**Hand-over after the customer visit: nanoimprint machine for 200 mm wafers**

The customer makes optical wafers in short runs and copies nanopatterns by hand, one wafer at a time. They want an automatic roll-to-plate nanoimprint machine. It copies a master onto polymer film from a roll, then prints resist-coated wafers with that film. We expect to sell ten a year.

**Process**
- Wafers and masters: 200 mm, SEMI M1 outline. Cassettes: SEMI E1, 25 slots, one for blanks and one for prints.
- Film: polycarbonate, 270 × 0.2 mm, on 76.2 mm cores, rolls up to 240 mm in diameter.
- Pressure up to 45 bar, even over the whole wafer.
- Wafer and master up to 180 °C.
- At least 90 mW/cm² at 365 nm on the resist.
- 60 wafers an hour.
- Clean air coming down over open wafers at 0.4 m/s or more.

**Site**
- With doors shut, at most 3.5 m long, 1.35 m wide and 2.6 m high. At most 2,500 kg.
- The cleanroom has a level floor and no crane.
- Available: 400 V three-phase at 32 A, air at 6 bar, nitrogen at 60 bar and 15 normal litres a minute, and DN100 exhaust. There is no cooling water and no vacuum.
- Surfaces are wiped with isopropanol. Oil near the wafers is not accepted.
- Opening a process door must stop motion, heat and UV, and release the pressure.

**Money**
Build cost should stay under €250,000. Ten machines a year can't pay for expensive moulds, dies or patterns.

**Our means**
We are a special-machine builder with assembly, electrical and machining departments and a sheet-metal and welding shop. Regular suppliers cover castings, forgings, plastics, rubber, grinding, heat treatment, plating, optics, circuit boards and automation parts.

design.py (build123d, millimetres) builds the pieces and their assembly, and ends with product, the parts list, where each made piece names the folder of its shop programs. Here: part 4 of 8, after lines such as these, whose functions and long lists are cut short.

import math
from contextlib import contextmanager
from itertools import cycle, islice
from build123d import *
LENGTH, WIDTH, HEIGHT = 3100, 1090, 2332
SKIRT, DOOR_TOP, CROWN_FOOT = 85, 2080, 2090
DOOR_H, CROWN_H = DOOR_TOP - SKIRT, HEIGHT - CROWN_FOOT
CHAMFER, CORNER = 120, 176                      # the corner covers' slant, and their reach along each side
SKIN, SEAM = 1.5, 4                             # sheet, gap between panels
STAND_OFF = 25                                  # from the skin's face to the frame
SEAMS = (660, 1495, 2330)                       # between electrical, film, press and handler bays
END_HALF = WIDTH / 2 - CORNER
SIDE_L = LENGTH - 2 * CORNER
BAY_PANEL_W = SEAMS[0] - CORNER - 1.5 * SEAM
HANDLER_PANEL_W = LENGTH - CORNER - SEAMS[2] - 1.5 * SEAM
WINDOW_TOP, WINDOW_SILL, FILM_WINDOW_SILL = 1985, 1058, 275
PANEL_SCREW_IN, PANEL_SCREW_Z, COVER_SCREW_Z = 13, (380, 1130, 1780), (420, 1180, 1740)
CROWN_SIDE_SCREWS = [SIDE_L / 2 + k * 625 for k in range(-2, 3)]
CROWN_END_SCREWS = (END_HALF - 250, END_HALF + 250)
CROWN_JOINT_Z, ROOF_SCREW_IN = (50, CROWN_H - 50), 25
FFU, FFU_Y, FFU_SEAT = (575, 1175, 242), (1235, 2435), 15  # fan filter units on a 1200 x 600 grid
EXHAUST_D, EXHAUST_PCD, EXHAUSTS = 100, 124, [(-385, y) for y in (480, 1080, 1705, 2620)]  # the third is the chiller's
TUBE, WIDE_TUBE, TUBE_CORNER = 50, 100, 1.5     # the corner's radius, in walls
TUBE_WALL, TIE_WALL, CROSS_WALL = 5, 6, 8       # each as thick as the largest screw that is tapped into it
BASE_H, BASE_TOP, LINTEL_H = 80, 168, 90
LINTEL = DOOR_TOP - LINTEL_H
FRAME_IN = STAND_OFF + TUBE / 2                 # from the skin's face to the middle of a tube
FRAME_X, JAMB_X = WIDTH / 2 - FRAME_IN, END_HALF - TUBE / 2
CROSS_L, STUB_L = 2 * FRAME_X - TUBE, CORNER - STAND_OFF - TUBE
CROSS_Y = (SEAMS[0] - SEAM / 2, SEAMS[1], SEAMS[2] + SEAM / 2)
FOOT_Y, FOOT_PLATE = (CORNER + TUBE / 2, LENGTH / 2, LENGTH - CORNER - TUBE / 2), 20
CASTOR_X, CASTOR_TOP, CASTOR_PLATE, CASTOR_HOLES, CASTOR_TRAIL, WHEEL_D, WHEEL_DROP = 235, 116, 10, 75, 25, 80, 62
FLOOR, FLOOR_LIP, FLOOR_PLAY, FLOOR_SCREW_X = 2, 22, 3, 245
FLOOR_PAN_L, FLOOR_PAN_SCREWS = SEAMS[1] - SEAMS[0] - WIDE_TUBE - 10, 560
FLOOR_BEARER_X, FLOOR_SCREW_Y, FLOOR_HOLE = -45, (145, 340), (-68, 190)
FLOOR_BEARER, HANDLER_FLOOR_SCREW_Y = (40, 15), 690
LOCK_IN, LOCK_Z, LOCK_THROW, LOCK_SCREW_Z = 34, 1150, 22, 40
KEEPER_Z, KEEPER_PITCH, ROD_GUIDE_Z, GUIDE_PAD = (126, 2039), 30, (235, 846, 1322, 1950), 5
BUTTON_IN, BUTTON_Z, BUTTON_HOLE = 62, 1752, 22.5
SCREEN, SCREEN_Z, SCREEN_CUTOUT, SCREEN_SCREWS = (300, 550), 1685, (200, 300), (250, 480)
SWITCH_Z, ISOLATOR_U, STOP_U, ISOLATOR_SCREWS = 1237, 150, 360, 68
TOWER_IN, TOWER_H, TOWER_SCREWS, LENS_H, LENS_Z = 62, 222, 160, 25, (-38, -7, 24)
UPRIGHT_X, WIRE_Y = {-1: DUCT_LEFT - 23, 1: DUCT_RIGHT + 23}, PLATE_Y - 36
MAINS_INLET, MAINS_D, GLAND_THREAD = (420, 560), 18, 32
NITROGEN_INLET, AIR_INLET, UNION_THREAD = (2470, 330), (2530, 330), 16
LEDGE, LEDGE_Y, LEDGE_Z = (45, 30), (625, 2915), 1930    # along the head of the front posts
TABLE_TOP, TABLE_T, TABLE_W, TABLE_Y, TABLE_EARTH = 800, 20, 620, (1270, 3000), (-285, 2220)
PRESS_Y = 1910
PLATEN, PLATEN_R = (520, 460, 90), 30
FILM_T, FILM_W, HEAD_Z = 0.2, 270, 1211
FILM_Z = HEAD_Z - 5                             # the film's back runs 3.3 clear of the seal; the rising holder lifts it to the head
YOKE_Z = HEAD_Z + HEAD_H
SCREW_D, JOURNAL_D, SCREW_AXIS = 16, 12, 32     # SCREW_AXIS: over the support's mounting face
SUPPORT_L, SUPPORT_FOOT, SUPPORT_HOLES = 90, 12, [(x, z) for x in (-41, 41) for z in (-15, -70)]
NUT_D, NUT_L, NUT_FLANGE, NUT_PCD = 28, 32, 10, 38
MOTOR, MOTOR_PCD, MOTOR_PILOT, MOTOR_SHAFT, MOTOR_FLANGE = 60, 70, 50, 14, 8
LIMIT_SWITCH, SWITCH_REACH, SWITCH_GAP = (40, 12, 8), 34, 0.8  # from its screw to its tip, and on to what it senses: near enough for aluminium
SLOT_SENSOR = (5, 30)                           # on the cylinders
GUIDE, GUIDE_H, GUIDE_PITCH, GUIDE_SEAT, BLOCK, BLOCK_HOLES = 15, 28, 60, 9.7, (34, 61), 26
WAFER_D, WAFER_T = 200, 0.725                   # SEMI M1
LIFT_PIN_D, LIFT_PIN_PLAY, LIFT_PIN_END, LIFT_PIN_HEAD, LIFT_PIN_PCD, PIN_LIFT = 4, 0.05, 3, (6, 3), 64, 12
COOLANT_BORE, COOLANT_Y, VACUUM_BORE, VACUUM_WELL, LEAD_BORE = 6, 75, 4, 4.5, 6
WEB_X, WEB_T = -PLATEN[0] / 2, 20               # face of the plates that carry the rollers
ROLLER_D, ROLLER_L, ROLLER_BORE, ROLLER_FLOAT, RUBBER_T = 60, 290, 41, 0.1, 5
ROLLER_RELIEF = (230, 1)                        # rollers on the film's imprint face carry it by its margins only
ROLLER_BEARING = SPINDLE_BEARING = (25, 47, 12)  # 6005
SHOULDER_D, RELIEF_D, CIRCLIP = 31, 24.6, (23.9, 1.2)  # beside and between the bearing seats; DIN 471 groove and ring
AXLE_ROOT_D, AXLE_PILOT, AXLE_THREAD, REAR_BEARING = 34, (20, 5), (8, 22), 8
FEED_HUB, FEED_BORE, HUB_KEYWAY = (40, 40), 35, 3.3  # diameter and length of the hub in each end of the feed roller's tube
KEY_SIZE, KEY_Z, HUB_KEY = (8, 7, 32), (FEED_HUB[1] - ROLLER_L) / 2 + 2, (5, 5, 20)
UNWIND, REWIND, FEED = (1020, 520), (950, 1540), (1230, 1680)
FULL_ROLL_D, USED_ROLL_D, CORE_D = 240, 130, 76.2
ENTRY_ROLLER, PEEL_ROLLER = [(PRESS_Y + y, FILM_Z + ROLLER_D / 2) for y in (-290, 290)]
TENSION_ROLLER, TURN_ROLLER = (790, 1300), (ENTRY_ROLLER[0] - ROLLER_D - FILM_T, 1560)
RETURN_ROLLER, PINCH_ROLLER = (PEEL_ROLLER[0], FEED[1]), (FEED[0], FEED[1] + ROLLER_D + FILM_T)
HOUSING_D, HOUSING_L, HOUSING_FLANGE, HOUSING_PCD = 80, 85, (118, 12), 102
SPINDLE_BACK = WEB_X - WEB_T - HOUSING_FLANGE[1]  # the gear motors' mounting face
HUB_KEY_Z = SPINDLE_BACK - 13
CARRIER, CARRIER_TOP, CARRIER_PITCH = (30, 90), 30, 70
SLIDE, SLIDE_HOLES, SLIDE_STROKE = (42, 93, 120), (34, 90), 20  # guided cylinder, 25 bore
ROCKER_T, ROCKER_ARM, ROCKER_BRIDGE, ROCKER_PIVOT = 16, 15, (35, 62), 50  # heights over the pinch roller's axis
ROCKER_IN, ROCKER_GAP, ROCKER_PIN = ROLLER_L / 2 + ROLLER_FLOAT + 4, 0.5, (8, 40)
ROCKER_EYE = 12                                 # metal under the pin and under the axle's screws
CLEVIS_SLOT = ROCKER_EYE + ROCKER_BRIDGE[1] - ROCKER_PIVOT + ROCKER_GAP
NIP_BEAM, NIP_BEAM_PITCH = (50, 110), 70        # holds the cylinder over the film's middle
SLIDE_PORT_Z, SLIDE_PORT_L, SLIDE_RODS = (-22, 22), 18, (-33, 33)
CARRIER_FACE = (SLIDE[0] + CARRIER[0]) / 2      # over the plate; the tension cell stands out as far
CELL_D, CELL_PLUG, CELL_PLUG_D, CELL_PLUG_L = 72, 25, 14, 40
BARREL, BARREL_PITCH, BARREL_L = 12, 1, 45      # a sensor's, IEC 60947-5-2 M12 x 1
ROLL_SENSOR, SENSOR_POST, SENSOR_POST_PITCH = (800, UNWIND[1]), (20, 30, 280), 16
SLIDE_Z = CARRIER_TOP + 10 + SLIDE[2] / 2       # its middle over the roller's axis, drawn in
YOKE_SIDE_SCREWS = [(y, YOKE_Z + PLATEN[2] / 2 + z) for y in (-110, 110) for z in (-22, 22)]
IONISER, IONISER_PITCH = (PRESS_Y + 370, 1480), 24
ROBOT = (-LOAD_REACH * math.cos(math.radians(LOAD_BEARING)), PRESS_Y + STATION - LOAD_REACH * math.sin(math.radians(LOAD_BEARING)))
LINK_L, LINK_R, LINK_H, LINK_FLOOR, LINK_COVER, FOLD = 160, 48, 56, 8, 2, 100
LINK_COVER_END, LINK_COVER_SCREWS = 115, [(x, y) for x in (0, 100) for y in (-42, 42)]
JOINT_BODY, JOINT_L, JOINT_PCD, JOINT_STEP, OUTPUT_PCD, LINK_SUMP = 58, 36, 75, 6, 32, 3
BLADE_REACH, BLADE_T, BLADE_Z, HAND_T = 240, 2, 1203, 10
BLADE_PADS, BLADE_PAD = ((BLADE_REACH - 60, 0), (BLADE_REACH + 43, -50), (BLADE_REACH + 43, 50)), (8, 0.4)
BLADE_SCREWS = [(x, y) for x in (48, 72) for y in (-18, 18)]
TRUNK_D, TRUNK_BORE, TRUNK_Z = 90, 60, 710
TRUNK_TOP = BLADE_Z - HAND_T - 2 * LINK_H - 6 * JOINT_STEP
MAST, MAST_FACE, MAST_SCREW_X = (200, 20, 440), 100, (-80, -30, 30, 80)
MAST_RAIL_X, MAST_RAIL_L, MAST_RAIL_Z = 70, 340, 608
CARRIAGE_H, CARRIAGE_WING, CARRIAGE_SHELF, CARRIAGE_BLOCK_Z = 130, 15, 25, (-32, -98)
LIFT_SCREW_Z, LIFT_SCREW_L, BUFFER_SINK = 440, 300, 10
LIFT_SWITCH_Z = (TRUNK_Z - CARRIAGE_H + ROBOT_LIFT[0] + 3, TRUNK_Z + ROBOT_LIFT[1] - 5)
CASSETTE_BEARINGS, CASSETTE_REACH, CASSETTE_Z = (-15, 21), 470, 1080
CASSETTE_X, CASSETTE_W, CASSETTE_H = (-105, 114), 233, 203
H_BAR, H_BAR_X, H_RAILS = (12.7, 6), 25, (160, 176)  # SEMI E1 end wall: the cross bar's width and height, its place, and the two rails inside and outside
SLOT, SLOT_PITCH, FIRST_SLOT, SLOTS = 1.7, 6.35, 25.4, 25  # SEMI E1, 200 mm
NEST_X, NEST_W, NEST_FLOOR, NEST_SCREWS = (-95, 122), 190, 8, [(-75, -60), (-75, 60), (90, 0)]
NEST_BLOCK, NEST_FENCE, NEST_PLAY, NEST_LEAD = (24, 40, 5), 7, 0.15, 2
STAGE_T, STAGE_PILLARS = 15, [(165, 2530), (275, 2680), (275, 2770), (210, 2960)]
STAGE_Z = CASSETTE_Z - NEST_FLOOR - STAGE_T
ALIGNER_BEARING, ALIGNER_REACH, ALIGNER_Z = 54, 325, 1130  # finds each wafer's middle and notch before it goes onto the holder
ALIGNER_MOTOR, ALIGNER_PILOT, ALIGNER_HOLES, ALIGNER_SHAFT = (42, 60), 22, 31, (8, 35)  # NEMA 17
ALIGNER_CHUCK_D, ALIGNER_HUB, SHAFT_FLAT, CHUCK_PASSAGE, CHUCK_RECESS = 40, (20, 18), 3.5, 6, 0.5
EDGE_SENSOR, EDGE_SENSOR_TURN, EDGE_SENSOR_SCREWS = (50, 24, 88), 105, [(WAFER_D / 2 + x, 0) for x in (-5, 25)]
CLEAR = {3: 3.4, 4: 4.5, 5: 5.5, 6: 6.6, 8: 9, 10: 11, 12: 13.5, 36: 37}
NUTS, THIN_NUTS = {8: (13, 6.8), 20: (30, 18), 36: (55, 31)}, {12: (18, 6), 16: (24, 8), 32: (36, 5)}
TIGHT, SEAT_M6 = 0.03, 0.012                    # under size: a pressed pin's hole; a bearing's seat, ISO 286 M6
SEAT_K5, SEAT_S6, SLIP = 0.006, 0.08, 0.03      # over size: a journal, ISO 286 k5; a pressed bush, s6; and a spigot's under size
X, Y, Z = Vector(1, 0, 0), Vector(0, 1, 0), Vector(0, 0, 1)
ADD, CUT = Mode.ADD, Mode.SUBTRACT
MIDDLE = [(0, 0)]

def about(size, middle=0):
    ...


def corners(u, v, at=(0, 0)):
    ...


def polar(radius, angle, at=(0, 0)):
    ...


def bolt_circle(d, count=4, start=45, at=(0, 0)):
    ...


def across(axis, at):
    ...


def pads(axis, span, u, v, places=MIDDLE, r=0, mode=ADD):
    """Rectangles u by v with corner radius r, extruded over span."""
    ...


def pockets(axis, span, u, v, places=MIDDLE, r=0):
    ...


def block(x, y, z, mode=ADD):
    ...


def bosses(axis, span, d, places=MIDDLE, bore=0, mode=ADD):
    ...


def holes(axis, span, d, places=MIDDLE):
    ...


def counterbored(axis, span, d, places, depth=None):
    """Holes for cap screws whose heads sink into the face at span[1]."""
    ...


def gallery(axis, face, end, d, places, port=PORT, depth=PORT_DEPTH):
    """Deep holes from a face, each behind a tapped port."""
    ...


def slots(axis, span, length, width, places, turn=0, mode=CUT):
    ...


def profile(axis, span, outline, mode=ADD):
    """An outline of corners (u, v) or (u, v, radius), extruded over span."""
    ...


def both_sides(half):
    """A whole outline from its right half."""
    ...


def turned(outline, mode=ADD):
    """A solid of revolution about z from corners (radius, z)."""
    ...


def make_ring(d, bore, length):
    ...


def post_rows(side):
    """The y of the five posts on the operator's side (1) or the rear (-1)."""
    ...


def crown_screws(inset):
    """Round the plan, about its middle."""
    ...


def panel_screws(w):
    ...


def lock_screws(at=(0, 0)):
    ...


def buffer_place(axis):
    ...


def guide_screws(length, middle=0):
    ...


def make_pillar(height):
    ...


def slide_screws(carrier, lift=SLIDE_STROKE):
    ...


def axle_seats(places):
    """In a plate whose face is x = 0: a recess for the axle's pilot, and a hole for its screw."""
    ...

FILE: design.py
def make_head_web_plate():
    """The origin is the middle of the yoke's lower edge."""
    def own(places):
        return [(y - PRESS_Y, z - YOKE_Z) for y, z in places]
    through = (-WEB_T, 0)
    (entry, low), (exit_y, high), (turn, top) = own([ENTRY_ROLLER, RETURN_ROLLER, TURN_ROLLER])
    with BuildPart() as plate:
        profile("x", through, [(entry - 30, low - 25, 15), (entry + 50, low - 25, 15), (entry + 110, 0, 30), (exit_y - 110, 0, 30), (exit_y - 50, low - 25, 15),
                               (exit_y + 105, low - 25, 15), (exit_y + 105, high + 30, 15), (exit_y - 40, high + 30, 15), (exit_y - 130, PLATEN[2], 30),
                               (entry + 25, PLATEN[2], 20), (turn + 35, top + 30, 15), (turn - 30, top + 30, 15), (turn - 30, PLATEN[2], 20), (entry - 30, 50, 20)])
        holes("x", through, CLEAR[10], [(y, z - YOKE_Z) for y, z in YOKE_SIDE_SCREWS])
        axle_seats(own([TURN_ROLLER, ENTRY_ROLLER, RETURN_ROLLER]))
        holes("x", through, 6, [(0, PLATEN[2] / 2)])  # for the hose clip
        holes("x", through, 6, own(slide_screws(PEEL_ROLLER)))
        holes("x", through, CLEAR[6], own([(IONISER[0], z) for z in about(IONISER_PITCH, IONISER[1])]))
    return plate.part


def roller_tube(d, bore, seat, depth):
    """A tube with a seat and its lead-in at each end."""
    end = ROLLER_L / 2
    half = [(d / 2, end - 1), (d / 2 - 1, end), (seat / 2 + 0.5, end), (seat / 2, end - 1), (seat / 2, end - depth), (bore / 2, end - depth)]
    turned(half + [(r, -z) for r, z in reversed(half)])


def make_guide_roller():
    with BuildPart() as roller:
        roller_tube(ROLLER_D, ROLLER_BORE, ROLLER_BEARING[1] - SEAT_M6, ROLLER_BEARING[2])
    return roller.part


def make_relieved_roller():
    (length, depth), r = ROLLER_RELIEF, ROLLER_D / 2
    with BuildPart() as roller:
        add(make_guide_roller())
        turned([(r, -length / 2), (r, length / 2), (r - depth, length / 2 - 10), (r - depth, 10 - length / 2)], CUT)
    return roller.part


def axle_outline():
    """From the rear shoulder to the tip. The end washer seats on that, and leaves the bearings their float."""
    seat, width, end, tip = (ROLLER_BEARING[0] + SEAT_K5) / 2, ROLLER_BEARING[2], ROLLER_L / 2, ROLLER_L / 2 + ROLLER_FLOAT
    return [(SHOULDER_D / 2, -end), (seat, -end), (seat, width + 1 - end), (RELIEF_D / 2, width + 3 - end), (RELIEF_D / 2, end - width - 3), (seat, end - width - 1),
            (seat, tip - 1), (seat - 0.5, tip), (0, tip)]


def make_axle(root):
    """Stands out from a face at z = root, in which its pilot sits."""
    end, tip, pilot, foot = ROLLER_L / 2, ROLLER_L / 2 + ROLLER_FLOAT, (AXLE_PILOT[0] - SLIP) / 2, root - AXLE_PILOT[1]
    with BuildPart() as axle:
        turned([(0, foot), (pilot - 0.5, foot), (pilot, foot + 1), (pilot, root), (AXLE_ROOT_D / 2, root), (AXLE_ROOT_D / 2, -end - 4), (SHOULDER_D / 2, -end - 2), *axle_outline()])
        holes("z", (foot, root + 30), 12)
        holes("z", (tip - AXLE_THREAD[1], tip), AXLE_THREAD[0])
    return axle.part


def make_pinch_axle():
    """With its end washer it fills the rocker, which holds it at both ends."""
    tip = ROLLER_L / 2 + ROLLER_FLOAT
    with BuildPart() as axle:
        turned([(0, -ROCKER_IN), (SHOULDER_D / 2, -ROCKER_IN), *axle_outline()])
        holes("z", (-ROCKER_IN, AXLE_THREAD[1] - ROCKER_IN), AXLE_THREAD[0])
        holes("z", (tip - AXLE_THREAD[1], tip), AXLE_THREAD[0])
    return axle.part


def make_roller_axle():
    return make_axle(WEB_X)


def make_carrier_axle():
    return make_axle(WEB_X + CARRIER_FACE)


def make_end_washer():
    with BuildPart() as washer:
        turned([(CLEAR[8] / 2, 0), (SHOULDER_D / 2, 0), (SHOULDER_D / 2, 3), (SHOULDER_D / 2 - 1, 4), (CLEAR[8] / 2, 4)])
    return washer.part


def make_roller_carrier():
    t, w = CARRIER
    with BuildPart() as carrier:
        profile("x", about(t), both_sides([(20, -18, 6), (20, CARRIER_TOP - 15, 7), (w / 2, CARRIER_TOP - 15), (w / 2, CARRIER_TOP)]))
        counterbored("x", (t / 2, -t / 2), 12, MIDDLE)
        holes("x", (t / 2 - AXLE_PILOT[1] - 1, t / 2), AXLE_PILOT[0])
        holes("z", (CARRIER_TOP - 15, CARRIER_TOP), CLEAR[6], [(0, y) for y in about(CARRIER_PITCH)])
    return carrier.part


def make_pinch_rocker():
    """Hangs on one pin over the film's middle, so that the roller beds evenly on the feed roller however that bends. The origin is the roller's middle."""
    (under, top), outer = ROCKER_BRIDGE, ROCKER_IN + ROCKER_ARM
    with BuildPart() as rocker:
        profile("y", about(ROCKER_T), both_sides([(ROCKER_IN, under, 7), (ROCKER_IN, -ROCKER_EYE), (outer, -ROCKER_EYE), (outer, top, 15)]))
        holes("y", about(ROCKER_T), ROCKER_PIN[0] + SLIP, [(0, ROCKER_PIVOT)])
        holes("x", (-outer, outer), CLEAR[8])
    return rocker.part


def make_rocker_clevis():
    """About the rocker's pin."""
    (t, w), half = CARRIER, ROCKER_PIN[1] / 2
    with BuildPart() as clevis:
        profile("x", about(t), both_sides([(half, -ROCKER_EYE), (half, CARRIER_TOP - 15, 7), (w / 2, CARRIER_TOP - 15), (w / 2, CARRIER_TOP)]))
        block(about(t), about(ROCKER_T + 0.1), (-ROCKER_EYE, CLEVIS_SLOT - ROCKER_EYE), CUT)
        holes("y", (-half, half), ROCKER_PIN[0] - TIGHT)
        holes("z", (CARRIER_TOP - 15, CARRIER_TOP), CLEAR[6], [(0, y) for y in about(CARRIER_PITCH)])
    return clevis.part


def make_nip_beam():
    """From the web plate's face."""
    length = -WEB_X - SLIDE[0] / 2
    with BuildPart() as beam:
        pads("x", (0, length), *NIP_BEAM)
        holes("x", (0, 26), 10, [(0, z) for z in about(NIP_BEAM_PITCH)])
        holes("x", (length - 23, length), 6, corners(*SLIDE_HOLES))
    return beam.part


def make_guided_cylinder():
    """About its middle; the rods go out toward -z."""
    t, w, h = SLIDE
    with BuildPart() as cylinder:
        pads("z", about(h), t, w, r=3)
        holes("z", about(h), 16.1, [(0, y) for y in SLIDE_RODS])
        holes("z", (-h / 2, 0), 12.1)
        holes("z", (12 - SLIDE_STROKE, 22), 25.1)
        holes("x", about(t), CLEAR[6], corners(*SLIDE_HOLES))
        block((t / 2 - SLOT_SENSOR[0], t / 2), about(SLOT_SENSOR[0], SLIDE_RODS[0]), about(h), CUT)
        bosses("x", (t / 2, t / 2 + SLIDE_PORT_L), 12, [(0, z) for z in SLIDE_PORT_Z], 6)
    return cylinder.part


def make_guided_cylinder_yoke():
    face, top = CARRIER_TOP - SLIDE_Z, -SLIDE[2] / 2
    with BuildPart() as yoke:
        pads("z", (face, top), *CARRIER, r=3)
        bosses("z", (top, SLIDE_STROKE - top), 16, [(0, y) for y in SLIDE_RODS])
        bosses("z", (top, 12), 12)
        bosses("z", (12, 22), 25)
        holes("z", (face, face + 12), 6, [(0, y) for y in about(CARRIER_PITCH)])
    return yoke.part

def make_tension_cell():
    """Between plate and axle, from the plate's face at z = 0. Its plug passes through the plate and keeps the measuring direction."""
    with BuildPart() as cell:
        bosses("z", (0, CARRIER_FACE - 4), CELL_D)
        bosses("z", (CARRIER_FACE - 4, CARRIER_FACE), AXLE_ROOT_D + 6)
        bosses("z", (-AXLE_PILOT[1], 0), AXLE_PILOT[0] - SLIP)
        bosses("z", (-CELL_PLUG_L, 0), CELL_PLUG_D, [(CELL_PLUG, 0)])
        holes("z", (-AXLE_PILOT[1], 24), 12)
        holes("z", (CARRIER_FACE - AXLE_PILOT[1] - 1, CARRIER_FACE), AXLE_PILOT[0])
        bosses("z", (CARRIER_FACE - AXLE_PILOT[1] - 1, CARRIER_FACE + 18), 12)
    return cell.part


def make_sensor_post():
    t, w, length = SENSOR_POST
    with BuildPart() as post:
        pads("x", (0, length), t, w)
        holes("x", (0, 16), 6, [(0, z) for z in about(SENSOR_POST_PITCH)])
        holes("y", about(t), BARREL, [(-WEB_X, 0)])
    return post.part


def make_barrel_sensor():
    """It looks along +z from its face at z = 0."""
    with BuildPart() as sensor:
        bosses("z", (-BARREL_L, 0), BARREL)
        bosses("z", (-BARREL_L - 10, -BARREL_L), 10)
    return sensor.part


def make_spindle_housing():
    """From the gear motor's face at z = 0."""
    seat, width, (flange, rim), body = (SPINDLE_BEARING[1] - SEAT_M6) / 2, SPINDLE_BEARING[2], HOUSING_FLANGE, (HOUSING_D - SLIP) / 2
    with BuildPart() as housing:
        turned([(MOTOR_PILOT / 2 + 0.5, 0), (flange / 2 - 1, 0), (flange / 2, 1), (flange / 2, rim), (body, rim), (body, HOUSING_L - 3), (body - 1.5, HOUSING_L),
                (seat + 0.5, HOUSING_L), (seat, HOUSING_L - 1), (seat, HOUSING_L - width), (ROLLER_BORE / 2, HOUSING_L - width), (ROLLER_BORE / 2, REAR_BEARING + width),
                (seat, REAR_BEARING + width), (seat, 7), (MOTOR_PILOT / 2, 4), (MOTOR_PILOT / 2, 0.5)])
        holes("z", (0, rim), CLEAR[8], bolt_circle(HOUSING_PCD, start=0))
        holes("z", (0, 14), 5, bolt_circle(MOTOR_PCD))
    return housing.part


def make_spindle():
    """Its collar lies on the front bearing, its circlip behind the rear one."""
    r, width, nose, end, tail = SPINDLE_BEARING[0] / 2, SPINDLE_BEARING[2], SPINDLE_BACK + HOUSING_L, ROLLER_L / 2, SPINDLE_BACK - 28
    seat, slip, stub, rear = r + SEAT_K5 / 2, r - SLIP / 2, MOTOR_SHAFT / 2, SPINDLE_BACK + REAR_BEARING
    with BuildPart() as spindle:
        turned([(0, tail), (stub - 1, tail), (stub, tail + 1), (stub, rear - 4), (seat - 0.3, rear - 4), (seat, rear - 3.2), (seat, rear + width + 1), (RELIEF_D / 2, rear + width + 3),
                (RELIEF_D / 2, nose - width - 3), (seat, nose - width - 1), (seat, nose), (SHOULDER_D / 2, nose), (SHOULDER_D / 2, -end),
                (slip, -end), (slip, end - 2.2), (slip - 1, end - 0.2), (0, end - 0.2)])
        bosses("z", (rear - CIRCLIP[1] - 0.1, rear), SHOULDER_D, bore=CIRCLIP[0], mode=CUT)
        slots("x", (r - 4, r), KEY_SIZE[2], KEY_SIZE[0], [(0, KEY_Z)], 90)  # DIN 6885
        slots("x", (stub - 3, stub), HUB_KEY[2], HUB_KEY[0], [(0, HUB_KEY_Z)], 90)
        holes("z", (end - 23, end), 8)
    return spindle.part


def make_spindle_key():
    floor = SPINDLE_BEARING[0] / 2 - 4
    with BuildPart() as key:
        slots("x", (floor, floor + KEY_SIZE[1]), KEY_SIZE[2], KEY_SIZE[0], [(0, KEY_Z)], 90, ADD)
    return key.part


def make_hub_key():
    floor = MOTOR_SHAFT / 2 - 3
    with BuildPart() as key:
        slots("x", (floor, floor + HUB_KEY[1]), HUB_KEY[2], HUB_KEY[0], [(0, HUB_KEY_Z)], 90, ADD)
    return key.part


def hub_keyway(span):
    block((0, SPINDLE_BEARING[0] / 2 + HUB_KEYWAY), about(KEY_SIZE[0] + 0.04), span, CUT)  # DIN 6885, sliding fit


def make_feed_roller():
    with BuildPart() as roller:
        roller_tube(ROLLER_D - 2 * RUBBER_T, FEED_BORE, *FEED_HUB)
    return roller.part


def make_feed_roller_hub():
    """From the roller's end face inward."""
    r, bore, length = FEED_HUB[0] / 2 + TIGHT, SPINDLE_BEARING[0] / 2, FEED_HUB[1]
    with BuildPart() as hub:
        turned([(bore + 0.5, 0), (r, 0), (r, length - 2), (r - 0.5, length), (bore + 0.5, length), (bore, length - 0.5), (bore, 0.5)])
        hub_keyway((0, length))
    return hub.part


def make_feed_roller_cover():
    with BuildPart() as cover:
        bosses("z", about(ROLLER_L - 10), ROLLER_D, bore=ROLLER_D - 2 * RUBBER_T)
    return cover.part


def make_core_chuck():
    with BuildPart() as chuck:
        bosses("z", about(ROLLER_L), CORE_D + 0.08, bore=SPINDLE_BEARING[0])  # expanded into the core
        hub_keyway((-ROLLER_L / 2, KEY_Z + KEY_SIZE[2] / 2 + 5))
        bosses("z", (-ROLLER_L / 2, -FILM_W / 2), 100, bore=CORE_D)
    return chuck.part


def make_gear_motor():
    with BuildPart() as motor:
        pads("z", (-MOTOR_FLANGE, 0), MOTOR, MOTOR, r=4)
        bosses("z", (-165, -MOTOR_FLANGE), MOTOR - 1)
        bosses("z", (-72, -68), MOTOR, bore=MOTOR - 5, mode=CUT)
        bosses("z", (0, 3), MOTOR_PILOT - SLIP)
        bosses("y", (-48, -25), 22, [(0, -145)])
        holes("z", (-34, 3), 26.1)
        holes("z", (-MOTOR_FLANGE, 0), CLEAR[5], bolt_circle(MOTOR_PCD))
    return motor.part


def make_gear_motor_hub():
    with BuildPart() as hub:
        bosses("z", (-34, 3), 26, bore=MOTOR_SHAFT - TIGHT)
        block((0, MOTOR_SHAFT / 2 + 2.3), about(HUB_KEY[0] + 0.03), (-34, 3), CUT)
    return hub.part


def make_film_roll(d):
    with BuildPart() as roll:
        bosses("z", about(FILM_W), d, bore=CORE_D)
    return roll.part


def film_wraps():
    """For both faces of the film, three points on each roll and roller, from the full roll, whose axis is the origin, to the used one.
    A radius is negative where the roller lies to the film's right."""
    r = (ROLLER_D + FILM_T) / 2
    wheels = [(UNWIND, -(FULL_ROLL_D + FILM_T) / 2), (TENSION_ROLLER, -r), (TURN_ROLLER, -r), (ENTRY_ROLLER, r), (PEEL_ROLLER, r), (RETURN_ROLLER, r), (FEED, r), (REWIND, (USED_ROLL_D + FILM_T) / 2)]
    wheels = [(Vector(*at) - Vector(*UNWIND), radius) for at, radius in wheels]
    lefts = [(b - a).normalized().rotate(Axis.Z, 90 - math.degrees(math.asin((rb - ra) / (b - a).length))) for (a, ra), (b, rb) in zip(wheels, wheels[1:])]
    lefts = [lefts[0].rotate(Axis.Z, 170), *lefts, lefts[-1].rotate(Axis.Z, 170)]
    return [[[at - way * (radius + side) for way in (a, (a + b).normalized(), b)] for (at, radius), a, b in zip(wheels, lefts, lefts[1:])] for side in about(FILM_T)]


def make_threaded_film(wheels):
    """The length that lies on a slice of the rolls and rollers."""
    sides = [wraps[wheels] for wraps in film_wraps()]
    with BuildPart() as film:
        with BuildSketch(across("x", -FILM_W / 2)):
            with BuildLine():
                for wraps in sides:
                    for wrap in wraps:
                        ThreePointArc(*wrap)
                    for wrap, following in zip(wraps, wraps[1:]):
                        Line(wrap[-1], following[0])
                for end in (0, -1):
                    Line(sides[0][end][end], sides[1][end][end])
            make_face()
        extrude(amount=FILM_W, dir=X)
    return film.part


def make_stamp_film():
    """The level length between those two, which becomes the stamp."""
    with BuildPart() as film:
        block(about(FILM_W), (ENTRY_ROLLER[0] - UNWIND[0], PEEL_ROLLER[0] - UNWIND[0]), (FILM_Z - FILM_T - UNWIND[1], FILM_Z - UNWIND[1]))
    return film.part


def make_ioniser_bar():
    with BuildPart() as bar:
        pads("x", (0, 420), 26, 44, r=5)
        bosses("y", (-19, -13), 10, [(x, 0) for x in range(140, 400, 48)])
        holes("x", (0, 14), 6, [(0, z) for z in about(IONISER_PITCH)])
    return bar.part


# ======================================================================== Wafer handler

def make_robot_mast():
    """Hangs under the table; the origin is the middle of its face's upper edge."""
    w, t, h = MAST
    top = TABLE_TOP - TABLE_T
    with BuildPart() as mast:
        block(about(w), (0, t), (-h, 0))
        holes("z", (-24, 0), 8, [(x, t / 2) for x in MAST_SCREW_X])
        holes("y", (0, 12), 4, [(x, z) for x in (-MAST_RAIL_X, MAST_RAIL_X) for z in guide_screws(MAST_RAIL_L, MAST_RAIL_Z - top)])
        holes("y", (0, t), 6, [(x, LIFT_SCREW_Z + z - top) for x, z in SUPPORT_HOLES])
        holes("x", (-w / 2, 11 - w / 2), 4, [(SWITCH_GAP + SWITCH_REACH - GUIDE_H, z - top) for z in LIFT_SWITCH_Z])
    return mast.part


def carriage_block_screws():
    return [p for x in (-MAST_RAIL_X, MAST_RAIL_X) for z in CARRIAGE_BLOCK_Z for p in corners(BLOCK_HOLES, BLOCK_HOLES, (x, z))]


def make_robot_carriage():
    """The origin is on its top, on the robot's axis. Its wings reach past the mast, over the limit switches."""
    back, screw, span = MAST_FACE - GUIDE_H, (0, MAST_FACE - SCREW_AXIS), MAST[0] / 2 + LIMIT_SWITCH[2]
    wing, shelf, buffer = (back - CARRIAGE_WING, back), TRUNK_D / 2 + 1, [buffer_place(screw)]
    with BuildPart() as carriage:
        profile("z", (-CARRIAGE_H, 0), both_sides([(36, screw[1] - 28, 3), (36, wing[0], 11), (span, wing[0]), (span, back), (36, back, 11), (36, screw[1] + 26, 6)]))
        profile("z", (-CARRIAGE_SHELF, 0), both_sides([(shelf, -shelf, 30), (shelf, 30, 20), (36, wing[0] - 15, 11), (36, wing[0])]))
        holes("z", (-CARRIAGE_SHELF, 0), 40)
        holes("z", (-CARRIAGE_SHELF, 0), CLEAR[6], bolt_circle(JOINT_PCD))
        holes("z", (-CARRIAGE_H, 0), 20, [screw])
        holes("z", (-CARRIAGE_H, NUT_L + 2 - CARRIAGE_H), NUT_D, [screw])
        holes("z", (-CARRIAGE_H, 16 - CARRIAGE_H), 5, bolt_circle(NUT_PCD, at=screw) + buffer)
        gallery("z", 0, -BUFFER_SINK - 12, 5, buffer, 14, BUFFER_SINK)
        holes("y", wing, CLEAR[4], carriage_block_screws())
    return carriage.part


def make_robot_trunk():
    height = TRUNK_TOP - TRUNK_Z
    with BuildPart() as trunk:
        bosses("z", (0, height), TRUNK_D, bore=TRUNK_BORE)
        holes("z", (0, 20), 6, bolt_circle(JOINT_PCD))
        holes("z", (height - 14, height), 4, bolt_circle(JOINT_PCD))
    return trunk.part


def make_joint_actuator():
    """Its flange stands on z = 0, and its body hangs in the bore below."""
    with BuildPart() as actuator:
        bosses("z", (-JOINT_L, 0), JOINT_BODY - 0.1, bore=30.1)
        bosses("z", (0, JOINT_STEP), TRUNK_D - 2, bore=30.1)
        holes("z", (0, JOINT_STEP), CLEAR[4], bolt_circle(JOINT_PCD))
    return actuator.part


def make_joint_output():
    with BuildPart() as output:
        bosses("z", (-JOINT_L, JOINT_STEP + 0.1), 30, bore=12)
        bosses("z", (JOINT_STEP + 0.1, 2 * JOINT_STEP), 44, bore=12)
        holes("z", (2 * JOINT_STEP - 5, 2 * JOINT_STEP), 4, bolt_circle(OUTPUT_PCD))
    return output.part


def make_arm_link():
    """Upper arm and forearm alike, from the joint that carries it along +x."""
    with BuildPart() as link:
        slots("z", (0, LINK_H), LINK_L + 2 * LINK_R, 2 * LINK_R, [(LINK_L / 2, 0)], mode=ADD)
        slots("z", (LINK_FLOOR, LINK_H), LINK_COVER_END + 30, 70, [(LINK_COVER_END / 2 - 20, 0)])
        holes("z", (LINK_SUMP, LINK_H), JOINT_BODY, [(LINK_L, 0)])
        slots("z", (LINK_SUMP, LINK_H), 80, 22, [(LINK_COVER_END, 0)])  # for the cables
        holes("z", (LINK_H - 14, LINK_H), 4, bolt_circle(JOINT_PCD, at=(LINK_L, 0)) + LINK_COVER_SCREWS)
        holes("z", (0, LINK_FLOOR), CLEAR[4], bolt_circle(OUTPUT_PCD))
        holes("z", (0, LINK_FLOOR), 12)
    return link.part


def make_link_cover():
    with BuildPart() as cover:
        bosses("z", (0, LINK_COVER), 2 * LINK_R)
        block((0, LINK_COVER_END), about(2 * LINK_R), (0, LINK_COVER))
        holes("z", (0, LINK_COVER), CLEAR[4], LINK_COVER_SCREWS)
    return cover.part


def make_robot_hand():
    with BuildPart() as hand:
        pads("z", (0, HAND_T), 112, 56, [(28, 0)], 12)
        counterbored("z", (0, HAND_T), 4, bolt_circle(OUTPUT_PCD), HAND_T - LINK_FLOOR)
        holes("z", (0, HAND_T), 4, BLADE_SCREWS)
    return hand.part


def make_blade():
    """A fork that passes either side of the lift pins and between the cassette's shelves; the origin is on the wrist's axis."""
    tip, gap = BLADE_REACH + 55, LIFT_PIN_PCD / 2 + 7
    with BuildPart() as blade:
        profile("z", (0, BLADE_T), [(x, y, r) for y, x, r in both_sides([(28, 36, 6), (28, 140, 40), (62, 185, 40), (62, tip, 10), (gap, tip, 10), (gap, BLADE_REACH - 35, 20)])])
        holes("z", (0, BLADE_T), CLEAR[4], BLADE_SCREWS)
    return blade.part


def make_wafer_pad():
    return make_ring(BLADE_PAD[0], 0, BLADE_PAD[1])


def make_stage_pillar():
    return make_pillar(STAGE_Z - TABLE_TOP)


def make_cassette_stage():
    """The origin is on the robot's axis. A wing beyond the second cassette carries the aligner."""
    def on(bearing, u, v):
        return polar(v, bearing + 90, polar(CASSETTE_REACH + u, bearing))

    def wing(u, v):
        return polar(v, turn + 90, polar(u, turn, polar(ALIGNER_REACH, ALIGNER_BEARING)))

    (first, second), turn, through = CASSETTE_BEARINGS, ALIGNER_BEARING + EDGE_SENSOR_TURN, (0, STAGE_T)
    near, far, half, middle = NEST_X[0] - 5, NEST_X[1] - 2, CASSETTE_W / 2 + 4, (first + second) / 2
    with BuildPart() as stage:
        profile("z", through, [(*p, 15) for p in (on(first, near, -half), on(first, far, -half), on(first, far, half), on(second, far, -half), on(second, far, half),
                                                  wing(140, -22), wing(140, 22), wing(0, 38), on(second, near, half - 35), on(middle, near + 15, 0))])
        counterbored("z", through, 10, [(x - ROBOT[0], y - ROBOT[1]) for x, y in STAGE_PILLARS], 10.5)
        holes("z", through, 4, [on(bearing, *p) for bearing in CASSETTE_BEARINGS for p in NEST_SCREWS])
        holes("z", through, BARREL, [on(bearing, H_BAR_X, 0) for bearing in CASSETTE_BEARINGS])
        holes("z", through, ALIGNER_PILOT, [wing(0, 0)])
        counterbored("z", through, 3, [wing(*p) for p in corners(ALIGNER_HOLES, ALIGNER_HOLES)])
        holes("z", through, CLEAR[4], [wing(*p) for p in EDGE_SENSOR_SCREWS])
    return stage.part


def make_aligner_motor():
    """From its flange toward -z; vacuum enters the hollow shaft through the swivel at its tail."""
    w, length = ALIGNER_MOTOR
    with BuildPart() as motor:
        pads("z", (-length, 0), w, w)
        chamfer(motor.edges().filter_by(Axis.Z), 4)
        bosses("z", (0, 2), ALIGNER_PILOT - SLIP)
        bosses("z", (-length - 20, -length), 13, bore=6)
        holes("z", (-length, 2), ALIGNER_SHAFT[0] + 0.1)
        holes("z", (-40, -10), 22.1)
        holes("z", (-6, 0), 3, corners(ALIGNER_HOLES, ALIGNER_HOLES))
    return motor.part


def make_aligner_shaft():
    d, length = ALIGNER_SHAFT
    with BuildPart() as shaft:
        bosses("z", (0.1 - ALIGNER_MOTOR[1], length), d - SLIP)
        bosses("z", (-39.9, -10.1), 22)
        holes("z", (-ALIGNER_MOTOR[1], length), VACUUM_BORE)
        block((SHAFT_FLAT, d), about(d), about(8, length - ALIGNER_HUB[1] / 2), CUT)
    return shaft.part


def make_aligner_chuck():
    """From the shaft's end, on which it seats. The wafer lies on its rim, with vacuum in the recess."""
    (hub, grip), r, top = ALIGNER_HUB, ALIGNER_CHUCK_D / 2, ALIGNER_Z - STAGE_Z - ALIGNER_SHAFT[1]
    bore, passage, floor = ALIGNER_SHAFT[0] / 2, CHUCK_PASSAGE / 2, top - CHUCK_RECESS
    with BuildPart() as chuck:
        turned([(bore + 0.5, -grip), (hub / 2 - 0.5, -grip), (hub / 2, 0.5 - grip), (hub / 2, top - 15), (r, top - 5), (r, top), (r - 4, top), (r - 4.5, floor),
                (passage, floor), (passage, 0), (bore, 0), (bore, 0.5 - grip)])
        holes("x", (0, hub / 2), 4, [(0, -grip / 2)])
    return chuck.part


def make_edge_sensor():
    """A fork round the wafer's rim; the origin is on the stage, on the aligner's axis."""
    depth, w, h = EDGE_SENSOR
    with BuildPart() as sensor:
        pads("z", (0, h), depth, w, [(WAFER_D / 2 + 10, 0)], 3)
        pockets("y", about(w), 34, 24, [(WAFER_D / 2, ALIGNER_Z + 2 - STAGE_Z - STAGE_T)])
        holes("z", (0, 8), 4, EDGE_SENSOR_SCREWS)
    return sensor.part


def nest_blocks():
    return corners(H_BAR[0] + 2 * NEST_PLAY + NEST_BLOCK[0], H_RAILS[0] - 2 * NEST_PLAY - NEST_BLOCK[1], (H_BAR_X, 0))


def make_cassette_nest():
    """Four blocks stand in the corners of the SEMI E1 H-bar. A cassette that is turned round rides on the rear fence, out of the sensor's reach."""
    length, w, h = NEST_BLOCK
    with BuildPart() as nest:
        pads("z", (-NEST_FLOOR, 0), NEST_X[1] - NEST_X[0], NEST_W, [(sum(NEST_X) / 2, 0)], 3)
        pads("z", (0, h), length, w, nest_blocks(), 4)
        pads("z", (0, h), NEST_FENCE, NEST_W, [(NEST_X[1] - NEST_FENCE / 2, 0)], 3)
        chamfer(nest.edges().group_by(Axis.Z)[-1], NEST_LEAD)
        counterbored("z", (-NEST_FLOOR, 0), 4, NEST_SCREWS, 4.5)
        holes("z", (-NEST_FLOOR, 0), 20, [(H_BAR_X, 0)])
    return nest.part


def make_cassette():
    """SEMI E1; it stands on its H-bar end, about the wafers' axis, open toward -x."""
    length, middle, root = CASSETTE_X[1] - CASSETTE_X[0], [(sum(CASSETTE_X) / 2, 0)], WAFER_D / 2 + 1
    comb = [(y, FIRST_SLOT + k * SLOT_PITCH + z) for k in range(SLOTS) for y, z in ((root - 8, -SLOT / 2), (root, -SLOT / 2), (root, SLOT / 2), (root - 8, 3))]
    with BuildPart() as cassette:
        pads("z", (0, CASSETTE_H), length, CASSETTE_W, middle, 6)
        pockets("z", (0, H_BAR[1]), length, CASSETTE_W, middle)
        pads("z", (0, H_BAR[1]), length, H_RAILS[1], middle)
        pockets("z", (0, H_BAR[1]), length, H_RAILS[0], middle)
        pads("z", (0, H_BAR[1]), H_BAR[0], H_RAILS[0], [(H_BAR_X, 0)])
        profile("x", (CASSETTE_X[0], root), both_sides([(root - 8, H_BAR[1] + 5), *comb, (root - 8, CASSETTE_H - 6)]), CUT)
        pockets("x", (root, CASSETTE_X[1]), 70, CASSETTE_H - 30, [(y, CASSETTE_H / 2) for y in (-50, 50)])
    return cassette.part


# ======================================================================== Layout
# The fit_ functions below go through the machine group by group. They note where each copy
# stands and on which body, how it comes in, and what joins, guides and drives it.

PLACES, BODIES, ORDER = {}, {"frame": []}, [[]]
JOINS, JOINTS, STOPS, COUPLES, FOLLOWERS, SPRINGS, DRIVES, CORE_CHUCKS = [], [], [], [], [], [], [], {}
HERE = Location()
HALF_TURN = Pos(0, LENGTH, 0) * Rot(0, 0, 180)  # frame and top band are the same from both ends
PRESS = Pos(0, PRESS_Y, 0)
GAS_PANEL = PRESS * Pos(PLATEN[0] / 2, 0, YOKE_Z + PLATEN[2] / 2)
WORK_DOWN = {"master": 0, "wafer": 0}           # both lie on their chucks while press or shuttle move


def front(y, z=0):
    """On the operator's side: x to the right as seen from outside, y inward."""
    return Pos(WIDTH / 2, y, z) * Rot(0, 0, 90)


def rear(y, z=0):
    return Pos(-WIDTH / 2, y, z) * Rot(0, 0, -90)


def point(at, p=(0, 0, 0)):
    return [round(v, 3) for v in (at * Pos(*p)).position]


def heading(at, way):
    return (at * Pos(way)).position - at.position


def facing(at, axis, level, places, way):
    """Places in a sketch across axis, each with its z along way."""
    return [at * Location(Plane(across(axis, level).from_local_coords(p), z_dir=way)) for p in places]


def stand(name, places, body="frame"):
    known, places = PLACES.setdefault(name, []), places if isinstance(places, list) else [places]
    names = [f"{name}-{len(known) + k + 1}" for k in range(len(places))]
    known += places
    BODIES.setdefault(body, []).extend(names)
    return names


def step(names, *moves):
    """moves: the way out from its place, one straight move after the other."""
    if len(moves) > 1:
        ORDER[-1].append({"put": names, "path": [list(move) for move in moves]})
    else:
        ORDER[-1].append({"put": names, **({"from": list(moves[0].normalized()), "travel": round(moves[0].length, 1)} if moves else {})})
    return names


def put(name, places, *moves, body="frame", **joins):
    """Copies that come in at one step; joins such as weld=[...] name what each of them is joined to."""
    names = step(stand(name, places, body), *moves)
    for kind, others in joins.items():
        join(names, others, kind)
    return names


def join(names, others, kind):
    JOINS.extend([a, b, kind] for a in names for b in others)


@contextmanager
def bench(group, *moves):
    """What is put together aside, and then comes in as one."""
    ORDER.append([])
    yield
    steps = ORDER.pop()
    ORDER[-1].append({"group": group, "steps": steps})
    step(["@" + group], *moves)


def screws(d, length, at, axis, level, places, way, *moves, body="frame", head="Cap"):
    """Their heads bear at level and face along way; moves lead on from there, out of a closed room. On what moves, and under pump and chiller, they get threadlocker."""
    return put(f"{head} screw M{d}x{length}", facing(at, axis, level, places, way), heading(at, way) * (length + 2), *moves, body=body)


def button_screws(*where, body="frame"):
    return screws(*where, body=body, head="Button")


def joint(name, kind, on, at, axis, span=None, **words):
    """The body that moves has the joint's name."""
    JOINTS.append({"name": name, "type": kind, "on": on, "moves": name, "at": point(at), "axis": list(heading(at, axis)),
                   **({"range": list(span)} if span else {}), **words})


def stop(name, at, a, b):
    STOPS.append({"joint": name, "at": at, "between": a + b})


def drive(name, by, rated, peak, speed, brake=False):
    DRIVES.append({"joint": name, "by": by, "rated": rated, "peak": peak, "speed": speed, "brake": brake})


def fit_ring(z, rail, cross, member, stub, end, posts=None):
    """The frame's bottom or top ring; the top one lies on posts."""
    posts = posts or [[], [], [], []]
    rails = put(rail, Pos(FRAME_X, LENGTH / 2, z), Z * 100, weld=posts[0]) + put(rail, Pos(-FRAME_X, LENGTH / 2, z), Z * 100, weld=posts[1])
    put(cross, [Pos(0, y, z) for y in CROSS_Y], Z * 100, weld=rails)
    members, ends = [], []
    for turn, jambs in zip((HERE, HALF_TURN), posts[2:]):
        members += put(member, turn * Pos(0, CORNER + TUBE / 2, z), Z * 100, weld=rails)
        stubs = put(stub, [turn * Pos(x, CORNER - STUB_L / 2, z) for x in (-JAMB_X, JAMB_X)], Z * 100, weld=members[-1:])
        ends += put(end, turn * Pos(0, FRAME_IN, z), Z * 100, weld=stubs + jambs)
    return rails, members, ends


def fit_frame():
    underside = BASE_TOP - BASE_H
    castors = [[turn * Pos(side * CASTOR_X, CORNER - STUB_L / 2, CASTOR_TOP) * Rot(0, 0, 135 - 45 * side) for side in (-1, 1)] for turn in (HERE, HALF_TURN)]
    rails, members, sills = fit_ring(BASE_TOP - BASE_H / 2, "Base rail", "Base cross member", "Base end member", "Base stub", "Sill")
    for name, y, ends in zip(("Short", "Long"), FLOOR_SCREW_Y, ([sills[0], members[0]], [members[0], "Base cross member-1"])):
        put(f"{name} floor bearer", Pos(FLOOR_BEARER_X, y, BASE_TOP), Z * 30, weld=ends)
    put("Handler floor bearer", HALF_TURN * Pos(0, HANDLER_FLOOR_SCREW_Y, BASE_TOP), Z * 30, weld=[members[1], "Base cross member-3"])
    posts = []
    for rail, face, side in zip(rails, (front, rear), (1, -1)):
        put("Foot plate", [Pos(side * FRAME_X, y, underside - FOOT_PLATE) for y in FOOT_Y], -Z * 30, weld=[rail])
        row = []
        for name, y in zip(("Corner post", "Hinge post", "Middle post", "Switch post", "Mirrored corner post"), post_rows(side)[::side]):
            row += put(name, face(y, BASE_TOP) * Pos(0, STAND_OFF, 0), Z * 100, weld=[rail])
        posts.append(row)
    for turn, sill, member, jamb, places in zip((HERE, HALF_TURN), sills, members, ("Lock jamb", "Switch jamb"), castors):
        put("Castor plate", places, -Z * 50, weld=[sill, member])
        posts.append([copy for name, x in (("Hinge jamb", -JAMB_X), (jamb, JAMB_X)) for copy in put(name, turn * Pos(x, STAND_OFF, BASE_TOP), Z * 100, weld=[sill])])
    fit_ring(LINTEL + LINTEL_H / 2, "Top rail", "Top cross member", "Top end member", "Top stub", "Lintel", posts)
    feet = [Pos(x, y, 0) for x in (-FRAME_X, FRAME_X) for y in FOOT_Y]
    for k, at in enumerate(feet):
        with bench(f"foot {k + 1}", -Z * 70):
            put("Levelling foot", at)
            put("Nut M20", at * Pos(0, 0, underside - FOOT_PLATE - NUTS[20][1]), Z * 90)
    for at in castors[0] + castors[1]:
        step(stand("Castor fork", at) + stand("Castor wheel", at * Pos(CASTOR_TRAIL, 0, -WHEEL_DROP)), -Z * 30)
        screws(8, 12, at, "z", -4, corners(CASTOR_HOLES, CASTOR_HOLES), -Z, -Z * WHEEL_D)
    for name, turn, reach in (("Bay floor", HERE, 750), ("Handler floor", HALF_TURN, 815)):
        put(name, turn * Pos(0, STAND_OFF, BASE_TOP), Z * 40, heading(turn, Y) * reach, X * 1100)
        button_screws(5, 10, turn, "z", BASE_TOP + FLOOR, [(x, FRAME_IN) for x in about(2 * FLOOR_SCREW_X)], Z)
    button_screws(5, 10, HERE, "z", BASE_TOP + FLOOR, [(FLOOR_BEARER_X, y) for y in FLOOR_SCREW_Y] + [(0, LENGTH - HANDLER_FLOOR_SCREW_Y)], Z)
    for bay in zip(SEAMS, SEAMS[1:]):
        at = Pos(0, sum(bay) / 2, BASE_TOP)
        put("Floor pan", at, Z * 20, X * 1100)
        button_screws(5, 10, at, "z", FLOOR, corners(2 * FRAME_X, FLOOR_PAN_SCREWS), Z)


CORNER_PLACES = [Pos(x, y, 0) * Rot(0, 0, 90 * k) for k, (x, y) in enumerate(((-WIDTH / 2, 0), (WIDTH / 2, 0), (WIDTH / 2, LENGTH), (-WIDTH / 2, LENGTH)))]


def fit_corner(name, at, heights):
    put(name, at, heading(at, -X - Y) * 150)
    for axis, way, inward in (("x", -X, Y), ("y", -Y, X)):
        button_screws(5, 10, at, axis, CORNER - SKIN, [(FRAME_IN, z) for z in heights], way, heading(at, inward) * 30, Z * HEIGHT)


def fit_top_band():
    middle = Pos(0, LENGTH / 2, 0)
    ceiling = put("Ceiling plate", middle * Pos(0, 0, DOOR_TOP), Z * 100)
    put("Ceiling grommet", Pos(UPRIGHT_X[1], WIRE_Y, CROWN_FOOT), Z * 30, snap=ceiling)
    panels = [(name, turn * at, w, along) for turn in (HERE, HALF_TURN) for name, at, w, along in
              (("Crown side panel", front(CORNER, CROWN_FOOT), SIDE_L, CROWN_SIDE_SCREWS), ("Crown end panel", Pos(-END_HALF, 0, CROWN_FOOT), 2 * END_HALF, CROWN_END_SCREWS))]
    for k, (name, at, w, along) in enumerate(panels):
        with bench(f"crown panel {k + 1}", Z * 300):
            panel = put(name, at)
            put("Clinch nut", facing(at, "z", CROWN_H - SKIN, [(u, ROOF_SCREW_IN) for u in along], -Z), -Z * 10, press=panel)
            for level, way in ((SKIN, X), (w - SKIN, -X)):
                put("Clinch nut", facing(at, "x", level, [(FRAME_IN, z) for z in CROWN_JOINT_Z], way), heading(at, way) * 10, press=panel)
            if w == SIDE_L:
                tower = at * Pos(w - TOWER_IN, 0, CROWN_H / 2)
                lenses = [stand(f"{colour} lens", tower * Pos(0, 0, z))[0] for colour, z in zip(("Green", "Amber", "Red"), LENS_Z)]
                step(stand("Signal tower", tower) + lenses, heading(at, -Y) * 30)
                button_screws(4, 10, tower, "y", SKIN, [(0, z) for z in about(TOWER_SCREWS)], Y)
        button_screws(5, 20, at, "z", SKIN, [(u, FRAME_IN) for u in along], Z, heading(at, Y) * 60, Z * 300)
    for at in CORNER_PLACES:
        fit_corner("Crown corner", at * Pos(0, 0, CROWN_FOOT), CROWN_JOINT_Z)
    put("Exhaust spigot", [Pos(*p, CROWN_FOOT) for p in EXHAUSTS], Z * 300)
    button_screws(5, 10, HERE, "z", CROWN_FOOT + 2, [p for at in EXHAUSTS for p in bolt_circle(EXHAUST_PCD, 3, 90, at)], Z)
    put("Fan filter unit", [Pos(0, y, CROWN_FOOT) for y in FFU_Y], Z * 300, rests=ceiling)  # each lies on its own gasket
    put("Roof", middle * Pos(0, 0, HEIGHT), Z * 50)
    button_screws(5, 10, middle, "z", HEIGHT + SKIN, crown_screws(ROOF_SCREW_IN), Z)


def fit_pane(name, at, w, sill, sheet, body="frame"):
    put(name, at * Pos(w / 2, SKIN, (WINDOW_TOP + sill) / 2 - SKIRT), heading(at, Y) * 40, body=body, glue=sheet)


def fit_request_buttons(at, along, body="frame"):
    put("Request button", [at * Pos(u, 0, BUTTON_Z - SKIRT) for u in along], heading(at, -Y) * 30, body=body)
    put("Button nut", facing(at, "y", SKIN, [(u, BUTTON_Z - SKIRT) for u in along], Y), heading(at, Y) * 30, body=body)


def fit_controls(at):
    out = heading(at, -Y)
    screen, isolator, button = [at * Pos(u, 0, z - SKIRT) for u, z in ((BAY_PANEL_W / 2, SCREEN_Z), (ISOLATOR_U, SWITCH_Z), (STOP_U, SWITCH_Z))]
    pc = step(stand("Panel PC", screen) + stand("Touch screen", screen), out * 80)
    join(pc[1:], pc[:1], "glue")
    button_screws(5, 10, screen, "y", SKIN, corners(*SCREEN_SCREWS), Y)
    switch = step(stand("Main switch", isolator) + stand("Main switch knob", isolator, "main switch"), out * 90)
    button_screws(4, 10, isolator, "y", SKIN, corners(ISOLATOR_SCREWS, ISOLATOR_SCREWS), Y)
    joint("main switch", "hinge", "frame", isolator, Y, (-90, 0), holds_by=switch)
    pair = step(stand("Stop button collar", button) + stand("Stop button", button, "stop button"), out * 70)
    put("Button nut", facing(button, "y", SKIN, MIDDLE, Y), -out * 70)
    joint("stop button", "slide", "frame", button, Y, (0, 5), holds_by=pair)
    for end in (0, 5):
        stop("stop button", end, pair[1:], pair[:1])


def fit_inlet(name, nut, place):
    """Through a rear panel."""
    put(name, facing(HERE, "x", -WIDTH / 2, [place], -X), -X * 60)
    put(nut, facing(HERE, "x", SKIN - WIDTH / 2, [place], X), X * 60)

def fit_panels():
    for k, at in enumerate(CORNER_PLACES):
        fit_corner("Drilled corner cover" if k == 2 else "Corner cover", at * Pos(0, 0, SKIRT), [z - SKIRT for z in COVER_SCREW_Z])
    for name, at, w in (("Operator panel", front(CORNER + SEAM, SKIRT), BAY_PANEL_W), ("Handler panel", front(SEAMS[2] + SEAM / 2, SKIRT), HANDLER_PANEL_W),
                        ("Rear bay panel", rear(SEAMS[0] - SEAM / 2, SKIRT), BAY_PANEL_W), ("Rear handler panel", rear(LENGTH - CORNER - SEAM, SKIRT), HANDLER_PANEL_W)):
        with bench(name.lower(), heading(at, -Y) * 150):
            panel = put(name, at)
            put("Clinch nut", facing(at, "y", STAND_OFF - SKIN, panel_screws(w), -Y), heading(at, -Y) * 10, press=panel)
            if name == "Operator panel":
                fit_controls(at)
            if name == "Handler panel":
                fit_pane("Handler pane", at, w, WINDOW_SILL, panel)
                fit_request_buttons(at, [w - BUTTON_IN])
            if name == "Rear bay panel":
                fit_inlet("Cable gland", "Gland nut", MAINS_INLET)
            if name == "Rear handler panel":
                fit_inlet("Nitrogen union", "Union nut", NITROGEN_INLET)
                fit_inlet("Air union", "Union nut", AIR_INLET)
        for edge in (panel_screws(w)[:3], panel_screws(w)[3:]):
            to_middle = LENGTH / 2 - point(at, (edge[0][0], 0, 0))[1]
            past_post = 45 if abs(to_middle) > SIDE_L / 2 - TUBE else 90
            screws(5, 10, at, "y", STAND_OFF + TUBE_WALL, edge, Y, heading(at, Y) * (TUBE + LEDGE[0]), Y * math.copysign(past_post, to_middle), Z * HEIGHT)


def fit_rod_lock(at, body):
    """at: the lever's axis on the door's face."""
    inward, guides = heading(at, Y) * 40, [(0, z - LOCK_Z) for z in ROD_GUIDE_Z]
    put("Rod guide", [at * Pos(0, 0, z) for _, z in guides], inward, body=body)
    handle = step(stand("Handle dish", at, body) + stand("Handle lever", at, "lock handle"), -inward)
    case, pinion = stand("Lock case", at, body), stand("Lock pinion", at, "lock handle")
    rods = {"upper rod": (stand("Upper lock rod", at, "upper rod"), Z), "lower rod": (stand("Lower lock rod", at * Rot(0, 180, 0), "lower rod"), -Z)}
    step(case + pinion + [rod[0] for rod, _ in rods.values()], inward)
    join(pinion, handle[1:], "press")  # slipped over the lever's square
    button_screws(4, 20, at, "y", 16, lock_screws(), Y, body=body)
    button_screws(5, 10, at, "y", 12, guides, Y, body=body)
    joint("lock handle", "hinge", body, at, Y, (0, 90), holds_by=handle)  # the lever swings out of its dish before it turns
    for name, (rod, way) in rods.items():
        joint(name, "slide", body, at * Pos(0, 9.5, 0), way, (-LOCK_THROW, 0))
        COUPLES.append({"follows": name, "drive": "lock handle", "ratio": -LOCK_THROW / 90, "between": rod + pinion, "unit": True})
        for end in (-LOCK_THROW, 0):
            stop(name, end, rod, case)
